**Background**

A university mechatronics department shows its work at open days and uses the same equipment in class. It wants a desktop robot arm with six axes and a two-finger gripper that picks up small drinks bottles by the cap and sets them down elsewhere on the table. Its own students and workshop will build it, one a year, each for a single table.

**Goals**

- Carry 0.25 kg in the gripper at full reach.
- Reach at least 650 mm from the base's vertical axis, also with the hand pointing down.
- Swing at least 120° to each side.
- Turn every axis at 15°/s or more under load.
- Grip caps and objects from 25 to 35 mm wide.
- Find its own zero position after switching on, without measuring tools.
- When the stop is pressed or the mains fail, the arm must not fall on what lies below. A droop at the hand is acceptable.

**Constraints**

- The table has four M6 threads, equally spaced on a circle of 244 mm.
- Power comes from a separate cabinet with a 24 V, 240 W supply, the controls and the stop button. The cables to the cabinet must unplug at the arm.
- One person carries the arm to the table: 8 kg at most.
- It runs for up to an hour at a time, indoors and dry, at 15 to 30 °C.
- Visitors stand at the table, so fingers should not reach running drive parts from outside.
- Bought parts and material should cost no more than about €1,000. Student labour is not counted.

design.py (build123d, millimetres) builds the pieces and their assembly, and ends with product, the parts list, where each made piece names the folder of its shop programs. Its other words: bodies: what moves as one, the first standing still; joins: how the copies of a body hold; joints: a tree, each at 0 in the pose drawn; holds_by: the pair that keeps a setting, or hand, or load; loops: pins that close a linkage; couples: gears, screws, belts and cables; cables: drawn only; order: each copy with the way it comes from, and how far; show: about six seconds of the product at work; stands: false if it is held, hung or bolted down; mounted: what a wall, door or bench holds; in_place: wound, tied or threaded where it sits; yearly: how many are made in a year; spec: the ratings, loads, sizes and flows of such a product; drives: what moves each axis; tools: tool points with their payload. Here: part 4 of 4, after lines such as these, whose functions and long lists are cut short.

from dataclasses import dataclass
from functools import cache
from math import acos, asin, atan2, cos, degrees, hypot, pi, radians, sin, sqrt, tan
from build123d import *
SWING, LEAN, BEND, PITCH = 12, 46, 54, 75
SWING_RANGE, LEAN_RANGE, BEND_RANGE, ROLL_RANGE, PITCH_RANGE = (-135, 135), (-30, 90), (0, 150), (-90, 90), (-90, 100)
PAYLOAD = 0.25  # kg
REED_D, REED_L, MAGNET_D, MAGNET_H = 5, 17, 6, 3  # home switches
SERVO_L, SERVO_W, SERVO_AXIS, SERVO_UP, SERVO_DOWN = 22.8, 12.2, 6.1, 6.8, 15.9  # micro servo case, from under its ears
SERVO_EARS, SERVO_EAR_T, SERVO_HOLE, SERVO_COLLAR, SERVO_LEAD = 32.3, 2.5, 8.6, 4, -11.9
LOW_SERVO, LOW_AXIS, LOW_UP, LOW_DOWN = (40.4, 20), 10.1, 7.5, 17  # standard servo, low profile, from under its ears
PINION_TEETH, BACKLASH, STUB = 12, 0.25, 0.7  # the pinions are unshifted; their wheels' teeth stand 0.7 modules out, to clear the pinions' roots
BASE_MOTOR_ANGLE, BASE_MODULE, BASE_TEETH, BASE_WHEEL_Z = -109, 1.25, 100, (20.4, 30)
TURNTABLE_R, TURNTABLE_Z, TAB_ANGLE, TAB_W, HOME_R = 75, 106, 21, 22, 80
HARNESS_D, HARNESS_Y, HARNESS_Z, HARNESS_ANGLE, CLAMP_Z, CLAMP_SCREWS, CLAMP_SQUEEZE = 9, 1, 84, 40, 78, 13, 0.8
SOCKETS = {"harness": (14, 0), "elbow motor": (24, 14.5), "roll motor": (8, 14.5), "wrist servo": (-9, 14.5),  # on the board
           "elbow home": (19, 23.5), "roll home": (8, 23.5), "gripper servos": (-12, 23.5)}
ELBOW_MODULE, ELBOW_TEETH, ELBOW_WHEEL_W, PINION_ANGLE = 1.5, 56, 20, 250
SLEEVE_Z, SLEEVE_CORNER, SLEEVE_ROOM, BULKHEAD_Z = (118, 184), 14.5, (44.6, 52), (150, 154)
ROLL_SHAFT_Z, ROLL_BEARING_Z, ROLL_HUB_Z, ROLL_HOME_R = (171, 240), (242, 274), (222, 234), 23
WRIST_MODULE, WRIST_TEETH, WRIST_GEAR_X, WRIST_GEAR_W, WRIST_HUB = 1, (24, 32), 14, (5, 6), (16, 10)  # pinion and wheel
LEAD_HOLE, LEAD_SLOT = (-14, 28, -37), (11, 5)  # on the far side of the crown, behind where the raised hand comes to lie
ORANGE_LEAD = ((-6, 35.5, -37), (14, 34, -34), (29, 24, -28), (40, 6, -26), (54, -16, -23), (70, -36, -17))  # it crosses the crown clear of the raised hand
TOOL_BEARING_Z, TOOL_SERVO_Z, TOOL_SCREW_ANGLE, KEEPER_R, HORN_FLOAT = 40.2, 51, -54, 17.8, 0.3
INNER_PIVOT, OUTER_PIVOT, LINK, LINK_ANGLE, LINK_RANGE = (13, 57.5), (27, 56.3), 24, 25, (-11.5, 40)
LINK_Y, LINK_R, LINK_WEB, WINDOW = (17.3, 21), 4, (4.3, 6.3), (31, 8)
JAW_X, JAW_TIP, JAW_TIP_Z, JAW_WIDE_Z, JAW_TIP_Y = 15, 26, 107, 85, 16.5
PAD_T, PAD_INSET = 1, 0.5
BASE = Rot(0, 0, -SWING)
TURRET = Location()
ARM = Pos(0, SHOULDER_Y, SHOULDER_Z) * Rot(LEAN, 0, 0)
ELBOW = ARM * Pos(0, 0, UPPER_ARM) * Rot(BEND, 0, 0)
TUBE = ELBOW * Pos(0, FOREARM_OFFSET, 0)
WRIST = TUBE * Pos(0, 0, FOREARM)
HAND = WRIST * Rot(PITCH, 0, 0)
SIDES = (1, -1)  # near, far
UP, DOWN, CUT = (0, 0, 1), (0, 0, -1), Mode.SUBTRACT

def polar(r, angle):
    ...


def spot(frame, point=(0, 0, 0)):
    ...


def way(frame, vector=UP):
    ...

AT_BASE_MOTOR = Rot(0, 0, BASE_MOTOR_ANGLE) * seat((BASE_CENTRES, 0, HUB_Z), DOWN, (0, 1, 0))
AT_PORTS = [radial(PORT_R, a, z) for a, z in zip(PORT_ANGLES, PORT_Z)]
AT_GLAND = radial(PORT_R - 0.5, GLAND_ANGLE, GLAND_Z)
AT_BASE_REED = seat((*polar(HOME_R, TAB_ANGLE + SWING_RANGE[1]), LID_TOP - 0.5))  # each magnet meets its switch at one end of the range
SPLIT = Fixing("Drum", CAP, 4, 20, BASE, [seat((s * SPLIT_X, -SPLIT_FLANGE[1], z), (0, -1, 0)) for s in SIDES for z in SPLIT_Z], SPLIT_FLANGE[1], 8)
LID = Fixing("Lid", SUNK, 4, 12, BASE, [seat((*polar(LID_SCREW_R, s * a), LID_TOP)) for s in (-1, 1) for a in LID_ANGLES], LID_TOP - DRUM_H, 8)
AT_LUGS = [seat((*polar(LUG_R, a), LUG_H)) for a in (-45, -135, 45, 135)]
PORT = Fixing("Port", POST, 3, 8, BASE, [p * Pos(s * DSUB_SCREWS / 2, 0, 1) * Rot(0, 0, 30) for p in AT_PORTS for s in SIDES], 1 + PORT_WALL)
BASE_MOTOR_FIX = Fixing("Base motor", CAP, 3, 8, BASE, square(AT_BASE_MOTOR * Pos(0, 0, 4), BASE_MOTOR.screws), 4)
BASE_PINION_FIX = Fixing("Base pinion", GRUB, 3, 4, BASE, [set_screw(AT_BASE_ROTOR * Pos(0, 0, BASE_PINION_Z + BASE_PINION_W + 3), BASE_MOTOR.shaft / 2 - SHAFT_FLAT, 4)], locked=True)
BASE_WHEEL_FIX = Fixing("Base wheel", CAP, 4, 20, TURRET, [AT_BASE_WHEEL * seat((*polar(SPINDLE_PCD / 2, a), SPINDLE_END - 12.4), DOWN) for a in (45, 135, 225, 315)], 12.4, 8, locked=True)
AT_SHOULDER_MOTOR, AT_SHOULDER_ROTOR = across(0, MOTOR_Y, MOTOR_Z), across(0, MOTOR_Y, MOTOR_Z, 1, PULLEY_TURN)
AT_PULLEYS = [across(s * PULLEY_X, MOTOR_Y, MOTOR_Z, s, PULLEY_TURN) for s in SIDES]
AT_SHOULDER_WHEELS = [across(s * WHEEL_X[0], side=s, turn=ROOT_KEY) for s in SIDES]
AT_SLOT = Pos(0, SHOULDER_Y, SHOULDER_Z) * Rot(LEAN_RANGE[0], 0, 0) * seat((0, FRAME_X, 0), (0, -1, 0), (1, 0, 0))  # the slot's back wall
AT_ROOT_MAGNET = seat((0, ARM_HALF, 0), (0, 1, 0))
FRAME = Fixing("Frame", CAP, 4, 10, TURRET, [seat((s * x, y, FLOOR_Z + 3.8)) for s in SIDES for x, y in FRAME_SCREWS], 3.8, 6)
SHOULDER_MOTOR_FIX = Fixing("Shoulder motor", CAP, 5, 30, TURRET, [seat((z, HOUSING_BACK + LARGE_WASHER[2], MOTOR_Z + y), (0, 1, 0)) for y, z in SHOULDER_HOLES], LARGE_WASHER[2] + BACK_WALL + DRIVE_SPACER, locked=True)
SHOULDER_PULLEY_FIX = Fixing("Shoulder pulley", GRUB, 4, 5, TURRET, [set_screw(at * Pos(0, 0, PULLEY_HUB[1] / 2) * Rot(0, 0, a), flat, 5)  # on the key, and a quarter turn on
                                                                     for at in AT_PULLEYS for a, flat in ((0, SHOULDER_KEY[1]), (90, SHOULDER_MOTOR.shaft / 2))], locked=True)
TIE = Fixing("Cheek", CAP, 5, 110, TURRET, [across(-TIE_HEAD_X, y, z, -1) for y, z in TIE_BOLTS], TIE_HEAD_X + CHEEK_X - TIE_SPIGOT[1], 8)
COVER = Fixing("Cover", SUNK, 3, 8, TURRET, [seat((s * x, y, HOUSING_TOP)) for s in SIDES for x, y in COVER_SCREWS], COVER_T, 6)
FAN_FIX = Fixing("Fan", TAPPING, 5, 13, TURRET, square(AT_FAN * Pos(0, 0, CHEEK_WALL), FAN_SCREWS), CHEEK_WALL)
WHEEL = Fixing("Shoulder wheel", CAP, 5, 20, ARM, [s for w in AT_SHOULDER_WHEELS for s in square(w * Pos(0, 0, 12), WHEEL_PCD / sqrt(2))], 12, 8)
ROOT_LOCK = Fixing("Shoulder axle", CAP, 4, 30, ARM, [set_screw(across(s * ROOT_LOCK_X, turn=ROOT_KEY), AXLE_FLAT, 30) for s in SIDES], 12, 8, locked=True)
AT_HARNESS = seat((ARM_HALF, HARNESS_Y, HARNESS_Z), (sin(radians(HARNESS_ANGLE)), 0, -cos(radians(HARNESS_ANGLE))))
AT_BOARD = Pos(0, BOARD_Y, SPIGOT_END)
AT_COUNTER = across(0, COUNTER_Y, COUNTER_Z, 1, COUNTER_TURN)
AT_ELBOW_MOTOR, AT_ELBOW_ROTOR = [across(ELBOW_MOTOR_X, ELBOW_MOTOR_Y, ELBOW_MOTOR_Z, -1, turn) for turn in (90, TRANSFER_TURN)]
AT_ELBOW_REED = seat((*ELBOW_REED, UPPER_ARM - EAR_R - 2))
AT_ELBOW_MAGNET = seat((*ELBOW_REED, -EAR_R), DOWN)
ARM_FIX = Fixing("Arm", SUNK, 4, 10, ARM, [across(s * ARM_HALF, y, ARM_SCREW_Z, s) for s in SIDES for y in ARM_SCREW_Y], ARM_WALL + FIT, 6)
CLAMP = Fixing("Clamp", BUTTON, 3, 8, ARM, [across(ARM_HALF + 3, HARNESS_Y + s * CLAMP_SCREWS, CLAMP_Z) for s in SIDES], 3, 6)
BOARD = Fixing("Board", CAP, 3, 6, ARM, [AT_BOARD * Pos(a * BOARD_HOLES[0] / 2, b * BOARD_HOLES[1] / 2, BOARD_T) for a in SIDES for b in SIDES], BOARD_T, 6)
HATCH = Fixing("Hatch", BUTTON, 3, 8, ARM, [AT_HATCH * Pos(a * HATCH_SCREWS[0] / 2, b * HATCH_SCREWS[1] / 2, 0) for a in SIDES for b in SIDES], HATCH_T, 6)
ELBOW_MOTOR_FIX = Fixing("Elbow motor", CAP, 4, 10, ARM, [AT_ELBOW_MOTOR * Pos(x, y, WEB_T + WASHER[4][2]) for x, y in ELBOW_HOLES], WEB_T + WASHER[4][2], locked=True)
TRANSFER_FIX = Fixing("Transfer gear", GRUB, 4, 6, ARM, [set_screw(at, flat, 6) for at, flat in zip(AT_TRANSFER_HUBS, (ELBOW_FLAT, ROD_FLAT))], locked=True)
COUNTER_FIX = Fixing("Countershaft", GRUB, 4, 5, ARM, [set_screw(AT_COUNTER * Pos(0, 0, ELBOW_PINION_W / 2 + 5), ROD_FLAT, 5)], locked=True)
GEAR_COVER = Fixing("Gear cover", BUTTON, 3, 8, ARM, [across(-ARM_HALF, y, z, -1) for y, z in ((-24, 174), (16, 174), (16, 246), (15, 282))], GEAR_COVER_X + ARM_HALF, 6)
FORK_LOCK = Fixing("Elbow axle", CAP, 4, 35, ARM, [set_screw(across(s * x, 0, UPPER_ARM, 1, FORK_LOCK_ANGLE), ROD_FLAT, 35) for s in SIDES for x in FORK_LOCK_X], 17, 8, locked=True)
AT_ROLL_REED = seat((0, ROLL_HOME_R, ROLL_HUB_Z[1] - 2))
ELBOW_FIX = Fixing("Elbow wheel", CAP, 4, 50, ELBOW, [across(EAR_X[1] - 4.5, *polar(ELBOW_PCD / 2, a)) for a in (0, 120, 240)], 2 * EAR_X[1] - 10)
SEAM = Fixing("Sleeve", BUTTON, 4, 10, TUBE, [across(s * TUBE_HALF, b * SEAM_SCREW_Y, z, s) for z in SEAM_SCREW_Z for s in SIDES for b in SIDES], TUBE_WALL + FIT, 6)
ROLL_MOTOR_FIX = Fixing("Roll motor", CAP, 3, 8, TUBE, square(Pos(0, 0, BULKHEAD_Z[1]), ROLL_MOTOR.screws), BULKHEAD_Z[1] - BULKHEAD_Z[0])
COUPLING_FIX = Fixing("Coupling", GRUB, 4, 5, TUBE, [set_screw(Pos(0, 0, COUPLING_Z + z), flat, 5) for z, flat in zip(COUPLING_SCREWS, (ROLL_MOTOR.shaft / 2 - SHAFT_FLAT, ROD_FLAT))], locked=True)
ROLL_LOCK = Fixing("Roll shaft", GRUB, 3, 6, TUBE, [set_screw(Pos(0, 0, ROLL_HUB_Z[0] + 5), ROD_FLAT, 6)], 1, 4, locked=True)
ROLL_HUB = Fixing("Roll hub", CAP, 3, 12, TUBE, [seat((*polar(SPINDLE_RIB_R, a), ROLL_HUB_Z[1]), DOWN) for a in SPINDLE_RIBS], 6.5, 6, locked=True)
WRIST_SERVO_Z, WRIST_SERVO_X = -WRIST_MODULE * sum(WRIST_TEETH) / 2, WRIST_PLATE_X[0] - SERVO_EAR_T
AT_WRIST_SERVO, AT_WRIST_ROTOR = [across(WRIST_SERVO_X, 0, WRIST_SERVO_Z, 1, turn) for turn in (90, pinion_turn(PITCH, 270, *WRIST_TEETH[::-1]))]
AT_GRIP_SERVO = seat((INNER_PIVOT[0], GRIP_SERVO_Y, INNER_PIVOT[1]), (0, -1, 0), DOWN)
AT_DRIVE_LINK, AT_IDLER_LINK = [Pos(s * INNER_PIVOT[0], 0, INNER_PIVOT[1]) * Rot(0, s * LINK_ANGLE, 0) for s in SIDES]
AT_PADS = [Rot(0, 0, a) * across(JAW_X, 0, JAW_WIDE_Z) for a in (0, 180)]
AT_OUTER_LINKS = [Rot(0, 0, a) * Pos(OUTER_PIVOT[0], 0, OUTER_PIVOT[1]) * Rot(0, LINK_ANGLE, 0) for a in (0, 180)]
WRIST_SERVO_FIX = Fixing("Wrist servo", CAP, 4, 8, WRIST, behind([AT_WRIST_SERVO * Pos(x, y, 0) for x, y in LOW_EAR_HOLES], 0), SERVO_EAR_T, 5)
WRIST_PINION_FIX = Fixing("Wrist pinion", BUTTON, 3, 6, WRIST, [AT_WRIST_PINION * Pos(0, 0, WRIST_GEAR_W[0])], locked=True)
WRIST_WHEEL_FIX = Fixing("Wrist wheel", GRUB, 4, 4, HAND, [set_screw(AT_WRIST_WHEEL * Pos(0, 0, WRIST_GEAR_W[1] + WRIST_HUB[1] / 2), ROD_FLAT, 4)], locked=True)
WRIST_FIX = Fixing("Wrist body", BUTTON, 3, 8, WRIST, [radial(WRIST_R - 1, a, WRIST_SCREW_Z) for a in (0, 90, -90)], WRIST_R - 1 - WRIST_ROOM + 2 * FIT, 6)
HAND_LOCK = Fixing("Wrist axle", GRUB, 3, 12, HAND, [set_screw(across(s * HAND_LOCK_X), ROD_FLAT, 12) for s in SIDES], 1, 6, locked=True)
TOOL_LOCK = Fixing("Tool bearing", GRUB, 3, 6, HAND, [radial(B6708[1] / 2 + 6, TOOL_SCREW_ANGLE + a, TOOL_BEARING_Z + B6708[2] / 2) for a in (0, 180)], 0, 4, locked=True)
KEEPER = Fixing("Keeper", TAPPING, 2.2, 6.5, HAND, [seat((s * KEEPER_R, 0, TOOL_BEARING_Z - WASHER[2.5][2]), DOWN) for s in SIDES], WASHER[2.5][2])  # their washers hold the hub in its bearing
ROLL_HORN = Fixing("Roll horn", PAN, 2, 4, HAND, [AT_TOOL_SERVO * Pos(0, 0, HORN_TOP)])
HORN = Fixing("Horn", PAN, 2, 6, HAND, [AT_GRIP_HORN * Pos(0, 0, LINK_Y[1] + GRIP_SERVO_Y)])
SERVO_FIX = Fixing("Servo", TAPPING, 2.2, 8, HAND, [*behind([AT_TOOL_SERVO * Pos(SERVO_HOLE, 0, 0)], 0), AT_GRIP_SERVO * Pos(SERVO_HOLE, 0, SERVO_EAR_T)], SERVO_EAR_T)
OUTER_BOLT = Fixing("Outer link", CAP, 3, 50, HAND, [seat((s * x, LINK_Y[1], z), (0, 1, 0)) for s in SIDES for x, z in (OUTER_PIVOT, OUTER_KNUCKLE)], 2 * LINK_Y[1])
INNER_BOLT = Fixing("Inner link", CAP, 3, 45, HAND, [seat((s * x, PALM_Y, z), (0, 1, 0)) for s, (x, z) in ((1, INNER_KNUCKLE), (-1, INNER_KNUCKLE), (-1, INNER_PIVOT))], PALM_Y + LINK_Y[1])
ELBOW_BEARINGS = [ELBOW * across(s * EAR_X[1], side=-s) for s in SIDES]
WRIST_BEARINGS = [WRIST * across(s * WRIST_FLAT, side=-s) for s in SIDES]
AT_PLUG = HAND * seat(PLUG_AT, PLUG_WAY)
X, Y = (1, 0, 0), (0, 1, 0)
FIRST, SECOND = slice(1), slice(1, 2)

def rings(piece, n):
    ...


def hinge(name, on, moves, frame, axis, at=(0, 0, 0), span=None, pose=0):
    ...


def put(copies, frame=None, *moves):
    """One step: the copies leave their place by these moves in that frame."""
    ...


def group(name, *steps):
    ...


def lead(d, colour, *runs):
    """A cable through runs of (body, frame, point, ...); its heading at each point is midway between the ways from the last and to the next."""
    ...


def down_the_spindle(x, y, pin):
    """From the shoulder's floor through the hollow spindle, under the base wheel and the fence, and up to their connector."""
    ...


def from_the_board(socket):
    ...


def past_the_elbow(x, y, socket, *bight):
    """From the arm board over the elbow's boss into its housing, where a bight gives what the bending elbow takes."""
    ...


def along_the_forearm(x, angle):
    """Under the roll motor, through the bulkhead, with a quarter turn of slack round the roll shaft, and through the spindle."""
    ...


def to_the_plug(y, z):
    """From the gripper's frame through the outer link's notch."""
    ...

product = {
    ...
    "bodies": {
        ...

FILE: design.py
        **{f"outer link {n}": [f"Outer link-{n}", *[f"Outer link {what}-{k}" for what in ("screw", "nut") for k in (2 * n - 1, 2 * n)]] for n in (1, 2)},
        **{f"finger {n}": [f"Finger-{n}", f"Jaw pad-{n}", f"Inner link screw-{n}", f"Inner link nut-{n}"] for n in (1, 2)},
    },
    "joins": [
        *[[insert, hosts[k * len(hosts) // len(f.seats)] + "-1", "press"] for f, *hosts in (  # the inserts are melted in, and hold by their knurls
            (SPLIT, "Rear drum"), (LID, "Front drum", "Rear drum"), (BASE_WHEEL_FIX, "Turntable"), (FRAME, "Turntable"), (TIE, "Near cheek"), (COVER, "Near cheek", "Far cheek"),
            (WHEEL, "Arm root"), (ROOT_LOCK, "Arm root"), (ARM_FIX, "Arm root"), (CLAMP, "Arm root"), (BOARD, "Arm root"), (GEAR_COVER, "Upper arm"), (HATCH, "Upper arm"), (FORK_LOCK, "Upper arm"),
            (SEAM, "Forearm sleeve"), (ROLL_LOCK, "Roll hub"), (ROLL_HUB, "Wrist spindle"), (WRIST_SERVO_FIX, "Wrist spindle"), (WRIST_FIX, "Wrist spindle"), (HAND_LOCK, "Hand link"), (TOOL_LOCK, "Hand link"))
          for k, insert in enumerate(f.copies("insert"))],
        *[[f"Home switch-{n + 1}", host, "glue"] for n, host in enumerate(("Base lid-1", "Shoulder frame-1", "Upper arm-1", "Forearm sleeve-1"))],
        *[[f"Magnet-{n + 1}", host, "glue"] for n, host in enumerate(("Turntable-1", "Arm root-1", "Elbow housing-1", "Roll hub-1"))],
        *[[f"Jaw pad-{n}", f"Finger-{n}", "glue"] for n in (1, 2)],
        *[[f"Dowel-{n}", "Turntable-1", "press"] for n in (1, 2)],
        *[[f"{piece} bearing outer ring-{n}", host, "press"] for piece, n, host in (
            ("Base", 1, "Base lid-1"), ("Base", 2, "Base lid-1"), ("Shoulder", 1, "Near cheek-1"), ("Shoulder", 2, "Far cheek-1"),
            ("Elbow", 1, "Elbow housing-1"), ("Elbow", 2, "Elbow housing-1"), ("Roll", 1, "Forearm tube-1"), ("Roll", 2, "Forearm tube-1"), ("Tool", 1, "Hand link-1"),
            ("Wrist", 1, "Wrist body-1"), ("Wrist", 2, "Wrist body-1"))],
        ["Tool bearing inner ring-1", "Gripper frame-1", "press"],
        ["Base bearing inner ring-2", "Turntable-1", "press"],
    ],
    # The ranges are the controller's; past them the base, the forearm roll and the servos meet stops of their own, and the other links each other
    "joints": [
        hinge("base", "base", "turret", TURRET, UP, (0, 0, TURNTABLE_Z), SWING_RANGE, SWING),
        hinge("base rotor", "base", "base rotor", BASE * AT_BASE_MOTOR, DOWN),
        hinge("shoulder", "turret", "upper arm", ARM, X, span=LEAN_RANGE, pose=LEAN),
        {**hinge("shoulder rotor", "turret", "shoulder rotor", TURRET, X, spot(AT_SHOULDER_MOTOR)), "holds_by": ["Shoulder motor-1", "Shoulder motor shaft-1"]},
        hinge("elbow", "upper arm", "forearm", ELBOW, X, span=BEND_RANGE, pose=BEND),
        hinge("countershaft", "upper arm", "countershaft", ARM, X, spot(AT_COUNTER)),
        {**hinge("elbow rotor", "upper arm", "elbow rotor", ARM, X, spot(AT_ELBOW_MOTOR)), "holds_by": ["Elbow motor-1", "Elbow motor shaft-1"]},
        hinge("forearm roll", "forearm", "wrist", TUBE, UP, (0, 0, ROLL_BEARING_Z[1]), ROLL_RANGE),
        hinge("wrist pitch", "wrist", "hand", WRIST, X, span=PITCH_RANGE, pose=PITCH),
        hinge("wrist rotor", "wrist", "wrist rotor", WRIST, X, spot(AT_WRIST_SERVO)),
        hinge("tool roll", "hand", "gripper", HAND, UP, (0, 0, TOOL_BEARING_Z), ROLL_RANGE),
        hinge("grip", "gripper", "drive link", HAND * AT_DRIVE_LINK, Y, (0, -LINK_Y[0], 0), LINK_RANGE, LINK_ANGLE),
        hinge("idler link", "gripper", "idler link", HAND * AT_IDLER_LINK, Y, (0, -LINK_Y[0], 0)),
        *[hinge(f"outer link {n + 1}", "gripper", f"outer link {n + 1}", HAND * at, Y) for n, at in enumerate(AT_OUTER_LINKS)],
        *[hinge(f"finger {n + 1}", link, f"finger {n + 1}", HAND * at, Y, (0, -LINK_Y[0], LINK)) for n, (link, at) in enumerate((("drive link", AT_DRIVE_LINK), ("idler link", AT_IDLER_LINK)))],
    ],
    "loops": [{"between": [f"finger {n + 1}", f"outer link {n + 1}"], "at": spot(HAND * at, (0, 0, LINK)), "axis": way(HAND, Y)} for n, at in enumerate(AT_OUTER_LINKS)],
    "couples": [
        {"follows": "base rotor", "drive": "base", "ratio": -BASE_TEETH / PINION_TEETH, "between": ["Base pinion-1", "Base wheel-1"]},
        *[{"follows": "shoulder rotor", "drive": "shoulder", "between": [f"Shoulder pulley-{n}", f"Shoulder wheel-{n}"], "belt": f"Shoulder belt-{n}"} for n in (1, 2)],
        {"follows": "countershaft", "drive": "elbow", "ratio": -ELBOW_TEETH / PINION_TEETH, "between": ["Elbow pinion-1", "Elbow wheel-1"]},
        {"follows": "elbow rotor", "drive": "countershaft", "ratio": -1, "between": ["Transfer gear-1", "Transfer gear-2"]},
        {"follows": "wrist rotor", "drive": "wrist pitch", "ratio": -WRIST_TEETH[1] / WRIST_TEETH[0], "between": ["Wrist pinion-1", "Wrist wheel-1"]},
        {"follows": "idler link", "drive": "grip", "ratio": -1, "between": ["Idler link-1", "Drive link-1"]},
    ],
    # Peak is a stepper's pull-out torque (three quarters of its holding torque at its driver's current, less at the elbow's speed) times its ratio,
    # less the gearing's loss (half, in a worm); rated keeps a quarter or more of that in hand.
    # The servos are rated at a third of stall, and the gripper's two are set to give 0.2 N m at most
    "drives": [{"joint": joint, "by": by, "rated": rated, "peak": peak, "speed": speed} for joint, by, rated, peak, speed in (
        ("base", ["Base motor-1", "Base motor shaft-1"], 1.5, 2.1, 30),
        ("shoulder", ["Shoulder motor-1", "Shoulder motor shaft-1"], 18, 25, 20),
        ("elbow", ["Elbow motor-1", "Elbow motor shaft-1"], 6.8, 10, 30),
        ("forearm roll", ["Roll motor-1", "Roll motor shaft-1"], 0.45, 0.6, 60),
        ("wrist pitch", ["Wrist servo-1", "Wrist servo output-1"], 0.62, 1.8, 60),
        ("tool roll", ["Servo-1", "Servo horn-1"], 0.18, 0.2, 90),
        ("grip", ["Servo-2", "Servo horn-2"], 0.18, 0.2, 90))],
    "tools": [{"on": "Finger-1", "at": spot(HAND, (JAW_X + PAD_T, 0, JAW_TIP_Z - 7)), "payload_kg": PAYLOAD}],
    # Rails. The cabinet's 24 V 10 A supply feeds everything through the stop button's contacts: four stepper drivers, the fan, and the arm
    # board's two fused 5 V 2 A converters, one for the wrist's servo and one for the gripper's two. With the supply cut the worms hold
    # shoulder and elbow where they stand, but the hand droops and the jaws lose their grip. At rest the drivers drop to half of their currents.
    # Each 24 V core is fused in the cabinet, ahead of its connector: 3 A for the arm board, 0.5 A for the fan.
    # Connector 2: base motor (driver 1, 1.2 A), shoulder motor (driver 2, 2 A), fan, home switches 1 and 2.
    # Connector 1, the grey harness and the arm board: elbow motor (driver 3, 0.8 A), roll motor (driver 4, 0.9 A), 24 V for the
    # converters, the three servos' pulses, home switches 3 and 4. The switches pull the controller's 5 V inputs to ground. Each closes
    # at one end of its axis's range, so homing always runs that way; the servos know their angles.
    # Each lead is drawn as one: a stepper's has four cores, a servo's three, a switch's and the fan's two, the orange one four
    # and the harness sixteen. Each ends in a keyed plug, whose crimped contacts are pushed in once the lead is threaded.
    "cables": [
        lead(4, "black rubber", ("base", BASE * AT_BASE_MOTOR, (-26, 0, -55), (-36, 0, -54)), ("base", BASE, *[(*polar(r, a), z) for r, a, z in ((62, -165, 80), (48, 160, 75), (47, 125, 75), (54, 92, 74))]),
             ("base", BASE * AT_PORTS[1], (13, -3, -24), (13, 0, -9))),
        lead(3, "black rubber", ("base", BASE * AT_BASE_REED, (0, 0, -REED_L), (0, 0, -REED_L - 7)), ("base", BASE, *[(*polar(r, a), z) for r, a, z in ((72, 158, 66), (50, 145, 60), (47, 115, 62), (56, 85, 66))]),
             ("base", BASE * AT_PORTS[1], (8, 2, -22), (8, 0, -9))),
        lead(4, "black rubber", ("turret", AT_SHOULDER_MOTOR, (-88, -25, -26), (-88, -28, -34)), ("turret", TURRET, (-36, -7, 146), (-26, -2, 135), (-12, 3, 133)), *down_the_spindle(-4, 4, 12)),
        lead(3, "black rubber", ("turret", AT_SLOT, (0, 0, -REED_L), (0, 0, -REED_L - 6)), ("turret", TURRET, (2, -13, 135), (3, -6, 128)), *down_the_spindle(3, -5, 4)),
        lead(3, "black rubber", ("turret", TURRET, (-67, 24, 143), (-55, 23, 142), (-40, 21, 142), (-26, 17, 134), (-6, 10, 132)), *down_the_spindle(3, 5, 0)),
        lead(HARNESS_D, "#b9b4b6 plastic", ("base", BASE * AT_PORTS[0], (0, 0, -9), (0, 0, -16)), ("base", BASE, (*polar(62, 119), 45), (*polar(60, 136), 69)), ("base", BASE * AT_GLAND, (0, 0, -18), (0, 0, -9), (0, 0, 25), (0, 0, 34)),
             ("base", TURRET, (-125, 135, 55), (-160, 185, 10), (-175, 250, 5), (-135, 310, 5), (-65, 305, 5), (0, 235, 5), (40, 165, 6), (54, 122, 26), (76, 78, 70)), ("turret", TURRET, (103, 36, 88), (102, -18, 120)),
             ("upper arm", TURRET, (92, -53, 153), (89, -90, 188), (79, -116, 211)),
             ("upper arm", ARM * AT_HARNESS, (0, 0, 26), (0, 0, 16), (0, 0, 0), (0, 0, -22)), ("upper arm", ARM * AT_BOARD, (*SOCKETS["harness"], -9))),
        lead(4, "black rubber", ("upper arm", ARM, *from_the_board("elbow motor"), (27, 14, 176), (31, 2, 178), (34, -6, 164), (30, -7, 151)), ("upper arm", ARM * AT_ELBOW_MOTOR, (-73, 0, -42.6))),
        lead(3, "black rubber", ("upper arm", ARM, *from_the_board("elbow home"), (20, 30, 200), (21, 14, 222)), ("upper arm", ARM * AT_ELBOW_REED, (0, 0, -32), (0, 0, -REED_L))),
        lead(4, "black rubber", *past_the_elbow(13, 19, "roll motor", (9, 49, 37), (15, 53, 69), (26, 70, 72), (16, 93, 51), (-1, 101, 59)), ("forearm", TUBE, (0, 23.6, 90))),
        lead(3, "black rubber", *past_the_elbow(13, 25, "roll home", (22, 64, 40), (20, 100, 55), (7, 92, 73), (10, 63, 76)),
             ("forearm", TUBE, (9, -24, 84), (9, -23.6, 120), (9, -22, BULKHEAD_Z[1]), (16, -8, 172), (10, 13, 184), (1, 15, 199), (0, 20, 205), (0, ROLL_HOME_R, 211)),
             ("forearm", TUBE * AT_ROLL_REED, (0, 0, -REED_L))),
        lead(3, "black rubber", *past_the_elbow(-13, 20, "wrist servo", (-16, 60, 25), (-19, 100, 62), (-15, 87, 81), (-3, 63, 77)), *along_the_forearm(0, 195),
             ("wrist", WRIST, (-14, -8, -66), (-13, -14, -54), (-12, -17, -30), (-10, -15, -16), (-9, -8, -10), (-11, -1, -13), (-13, 0, WRIST_SERVO_Z + LOW_AXIS))),
        lead(3.2, "#e2571e plastic", *past_the_elbow(-13, 28, "gripper servos", (-8, 79, 33), (-8, 98, 56), (-25, 89, 72), (-20, 58, 72)), *along_the_forearm(-7, 160),
             ("wrist", WRIST, (-13, 6, -68), (-16, 13, -60), (-19, 14, -48), (-17, 20, -38), LEAD_HOLE, *ORANGE_LEAD),
             ("gripper", AT_PLUG, (0, 0, 4))),
        lead(3.2, "#e6d9d6 rubber", ("gripper", HAND, (0, -SERVO_AXIS, 63), (2, -11, 65), (8, -13, 69.5), (17, -13, 69.5), (20.8, -10, 64), (20.8, -2, 54)), *to_the_plug(0.5, 50)),
        lead(3.2, "#e6d9d6 rubber", ("gripper", HAND * AT_GRIP_SERVO, (SERVO_AXIS, 0, SERVO_LEAD), (SERVO_AXIS + 2, 2, SERVO_LEAD + 1)), *to_the_plug(3.5, 53)),
    ],
    "order": [
        put("Rear drum-1"), *SPLIT.steps("insert"), *LID.steps("insert", slice(5, 10)),
        *[put(f"Connector-{n + 1}", BASE * at, (0, 0, 40)) for n, at in enumerate(AT_PORTS)], *PORT.steps("nut", travel=18), *PORT.steps(),
        put("Cable gland-1", BASE * AT_GLAND, (0, 0, 40)), put("Gland nut-1", BASE * AT_GLAND, (0, 0, -130)),
        put("Front drum-1", BASE, (0, -60, 0)), *LID.steps("insert", slice(5)), *SPLIT.steps(travel=130),
        *[put([f"Table {what}-{n + 1}" for n in range(len(AT_LUGS))], BASE, (0, 0, 110)) for what in ("stud", "washer", "nut")],
        group("base drive", put(["Base motor-1", "Base motor shaft-1"]), put("Base pinion-1", BASE * AT_BASE_MOTOR, (0, 0, 50)), *BASE_PINION_FIX.steps(travel=30)),
        group("turntable", put("Turntable-1"), *FRAME.steps("insert"), *BASE_WHEEL_FIX.steps("insert"), put(["Dowel-1", "Dowel-2"], TURRET, (0, 0, 20)), put("Magnet-1", TURRET, (0, 0, -80))),
        group("lid", put("Base lid-1"), put("Home switch-1", BASE, (0, 0, 30)), put(rings("Base", 1), BASE, (0, 0, -30)), put(rings("Base", 2), BASE, (0, 0, 30)),
              put("@base drive", BASE * AT_BASE_MOTOR, (0, 70, 0)), *BASE_MOTOR_FIX.steps(), put("@turntable", BASE, (0, 0, 80)),
              put("Base wheel-1", BASE, (0, 0, -40)), *BASE_WHEEL_FIX.steps()),
        put("@lid", BASE, (0, 0, 110)), *LID.steps(),  # connector 2's leads are soldered on and threaded up the spindle before the lid is shut

        group("shoulder frame", put("Shoulder frame-1"), put("Home switch-2", AT_SLOT, (0, 0, 80))),
        put("@shoulder frame", TURRET, (0, 0, 30)), *FRAME.steps(travel=150),
        group("shoulder drive", put(["Shoulder motor-1", "Shoulder motor shaft-1"]), *[put(f"Shoulder pulley-{n + 1}", at, (0, 0, 50)) for n, at in enumerate(AT_PULLEYS)], *SHOULDER_PULLEY_FIX.steps(travel=30)),
        put("@shoulder drive", TURRET, (-130, 0, 0)),
        group("root", put("Arm root-1"), *[s for f in (WHEEL, ROOT_LOCK, ARM_FIX, CLAMP, BOARD) for s in f.steps("insert")], put("Magnet-2", ARM * AT_ROOT_MAGNET, (0, 0, 20)),
              put("Shoulder axle-1", ARM, (140, 0, 0)), *ROOT_LOCK.steps(),
              *[put(f"Shoulder wheel-{n + 1}", ARM * at, (0, 0, 50)) for n, at in enumerate(AT_SHOULDER_WHEELS)], *WHEEL.steps(),
              put("Arm board-1", ARM, (0, 0, 30)), *BOARD.steps(), put("Harness clamp-1", ARM, (40, 0, 0)), *CLAMP.steps()),  # the harness is plugged in before the board is screwed down
        put("@root", TURRET, (0, -120, 0)),
        {"put": ["Shoulder belt-1", "Shoulder belt-2"], "in_place": "wound"},
        group("near cheek", put("Near cheek-1"), *TIE.steps("insert"), *COVER.steps("insert", slice(2)), put(rings("Shoulder", 1), TURRET, (-50, 0, 0))),
        group("far cheek", put("Far cheek-1"), *COVER.steps("insert", slice(2, 4)), put(rings("Shoulder", 2), TURRET, (50, 0, 0)), put("Fan-1", TURRET, (50, 0, 0)), *FAN_FIX.steps()),
        put("@near cheek", TURRET, (60, 0, 0)), put("@far cheek", TURRET, (-60, 0, 0)), *TIE.steps(),
        put("Drive spacer-1", TURRET, (0, 0, 120)), *SHOULDER_MOTOR_FIX.steps("washer"), *SHOULDER_MOTOR_FIX.steps(),  # these draw the gearbox back, tighten both belts and clamp it
        put("Shoulder cover-1", TURRET, (0, 0, 30)), *COVER.steps(),

        group("upper arm", put("Upper arm-1"), *[s for f in (GEAR_COVER, HATCH, FORK_LOCK) for s in f.steps("insert")], put("Home switch-3", ARM, (0, 0, 110)),
              *[put(rings("Countershaft", n + 1), ARM, (-s * 10, 0, 0), (0, 0, 110)) for n, s in enumerate(SIDES)],
              put(["Elbow motor-1", "Elbow motor shaft-1"], ARM, (0, 0, -130)), *ELBOW_MOTOR_FIX.steps("washer"), *ELBOW_MOTOR_FIX.steps(),
              put("Transfer gear-1", ARM, (-50, 0, 0)), *TRANSFER_FIX.steps(only=FIRST, travel=90),
              put("Elbow pinion-1", ARM, (0, 0, 110)), put(["Pinion spacer-1", "Pinion spacer-2"], ARM, (0, 0, 110)),  # from above, between the fork's guards
              put("Countershaft-1", ARM, (-100, 0, 0)), put("Transfer gear-2", ARM, (-50, 0, 0)), *TRANSFER_FIX.steps(only=SECOND), *COUNTER_FIX.steps(),
              put("Gear cover-1", ARM, (-40, 0, 0)), *GEAR_COVER.steps()),
        put("@upper arm", ARM, (0, 0, 70)), *ARM_FIX.steps(),

        group("elbow", put("Elbow housing-1"), put("Magnet-3", ELBOW * AT_ELBOW_MAGNET, (0, 0, 20)), *[put(rings("Elbow", n + 1), at, (0, 0, -30)) for n, at in enumerate(ELBOW_BEARINGS)],
              put("Elbow wheel-1", ELBOW, (0, -100, 0)), *ELBOW_FIX.steps("nut"), *ELBOW_FIX.steps()),
        put("@elbow", ARM, (0, *polar(130, PINION_ANGLE - 180))), put("Elbow axle-1", ARM, (130, 0, 0)), *FORK_LOCK.steps(),

        group("sleeve", put("Forearm sleeve-1"), *SEAM.steps("insert"), put("Home switch-4", TUBE, (0, 0, 30)),
              put(["Roll motor-1", "Roll motor shaft-1"], TUBE, (0, 0, -70)), *ROLL_MOTOR_FIX.steps(travel=100)),
        group("roll hub", put("Roll hub-1"), *ROLL_LOCK.steps("insert"), put("Magnet-4", TUBE, (0, 0, -30)), put("Roll shaft-1", TUBE, (0, 0, -40)), *ROLL_LOCK.steps()),
        group("spindle", put("Wrist spindle-1"), *[s for f in (ROLL_HUB, WRIST_SERVO_FIX, WRIST_FIX) for s in f.steps("insert")],
              put(["Wrist servo-1", "Wrist servo output-1"], WRIST, (-70, 0, 0)), *WRIST_SERVO_FIX.steps(), put("Wrist pinion-1", WRIST, (40, 0, 0)), *WRIST_PINION_FIX.steps()),
        group("tube", put("Forearm tube-1"), put(rings("Roll", 1), TUBE, (0, 0, -110)), put(rings("Roll", 2), TUBE, (0, 0, 40)),
              put("@spindle", TUBE, (0, 0, 70)), put("@roll hub", TUBE, (0, 0, -110)), *ROLL_HUB.steps(travel=110)),
        put("@sleeve", TUBE, (0, 0, 80)), *SEAM.steps(only=slice(4)), put("Coupling-1", TUBE, (0, 0, 90)), *COUPLING_FIX.steps(only=FIRST),
        put("@tube", TUBE, (0, 0, 100)), *SEAM.steps(only=slice(4, 8)), *COUPLING_FIX.steps(only=SECOND),

        group("wrist wheel", put("Wrist wheel-1"), *WRIST_WHEEL_FIX.steps()),  # its screw is tightened last, through the wrist body's hole
        put("@wrist wheel", WRIST, (60, 0, 0)),
        group("wrist body", put("Wrist body-1"), *[put(rings("Wrist", n + 1), at, (0, 0, -30)) for n, at in enumerate(WRIST_BEARINGS)]),
        put("@wrist body", WRIST, (0, 0, 100)), *WRIST_FIX.steps(),  # tightened once the axle is in and the gears mesh
        group("gripper", put("Gripper frame-1"), put(["Servo-1", "Servo horn-1"], HAND, (0, 0, 50)), *SERVO_FIX.steps(only=FIRST), *ROLL_HORN.steps(),
              put(["Servo-2", "Servo horn-2"], HAND, (0, 0, 50)), *SERVO_FIX.steps(only=SECOND),
              put(rings("Tool", 1), HAND, (0, 0, -30)), *KEEPER.steps("washer"), *KEEPER.steps(),
              put("Drive link-1", HAND, (0, -20, 0)), *HORN.steps(), put("Idler link-1", HAND, (0, -20, 0)), *INNER_BOLT.steps(only=slice(2, 3)), *INNER_BOLT.steps("nut", slice(2, 3)),
              put(["Finger-1", "Finger-2"], HAND, (0, 0, 40)), *[put(f"Jaw pad-{n + 1}", HAND * at, (0, 0, -5), (0, 40, 0)) for n, at in enumerate(AT_PADS)],
              *INNER_BOLT.steps(only=slice(2)), *INNER_BOLT.steps("nut", slice(2)),
              *[put(f"Outer link-{n + 1}", HAND * at, (40, 0, 0)) for n, at in enumerate(AT_OUTER_LINKS)], *OUTER_BOLT.steps(), *OUTER_BOLT.steps("nut")),
        group("hand", put("Hand link-1"), *HAND_LOCK.steps("insert"), *TOOL_LOCK.steps("insert"), put("@gripper", HAND, (0, 0, 40)), *TOOL_LOCK.steps()),
        put("@hand", HAND, (0, 0, 80)), put("Wrist axle-1", HAND, (80, 0, 0)), *HAND_LOCK.steps(), put("Servo plug-1", HAND, (40, 0, 0)),
        put("Hatch-1", ARM, (0, 30, 0)), *HATCH.steps(),  # once the arm's leads are plugged into the board
    ],
    "show": [
        {"move": {"grip": 15, "shoulder": 10, "elbow": 8, "wrist pitch": -18}, "seconds": 1},
        {"move": {"grip": 0}, "seconds": 0.4},
        {"move": {"base": 50, "shoulder": -22, "elbow": 22, "wrist pitch": 0}, "seconds": 1.8},
        {"move": {"forearm roll": 70, "wrist pitch": -70, "tool roll": 90}, "seconds": 1.3},
        {"move": {"forearm roll": 0, "wrist pitch": -10, "tool roll": -30, "shoulder": 4, "elbow": 6}, "seconds": 1.4},
        {"move": {"grip": 15}, "seconds": 0.4},
    ],
    "stands": False,
    "mounted": ["Front drum-1", "Rear drum-1", *[f"Table stud-{n + 1}" for n in range(len(AT_LUGS))]],
    "spec": {"grams": 7000, "volts": 24, "watts": 240},
}
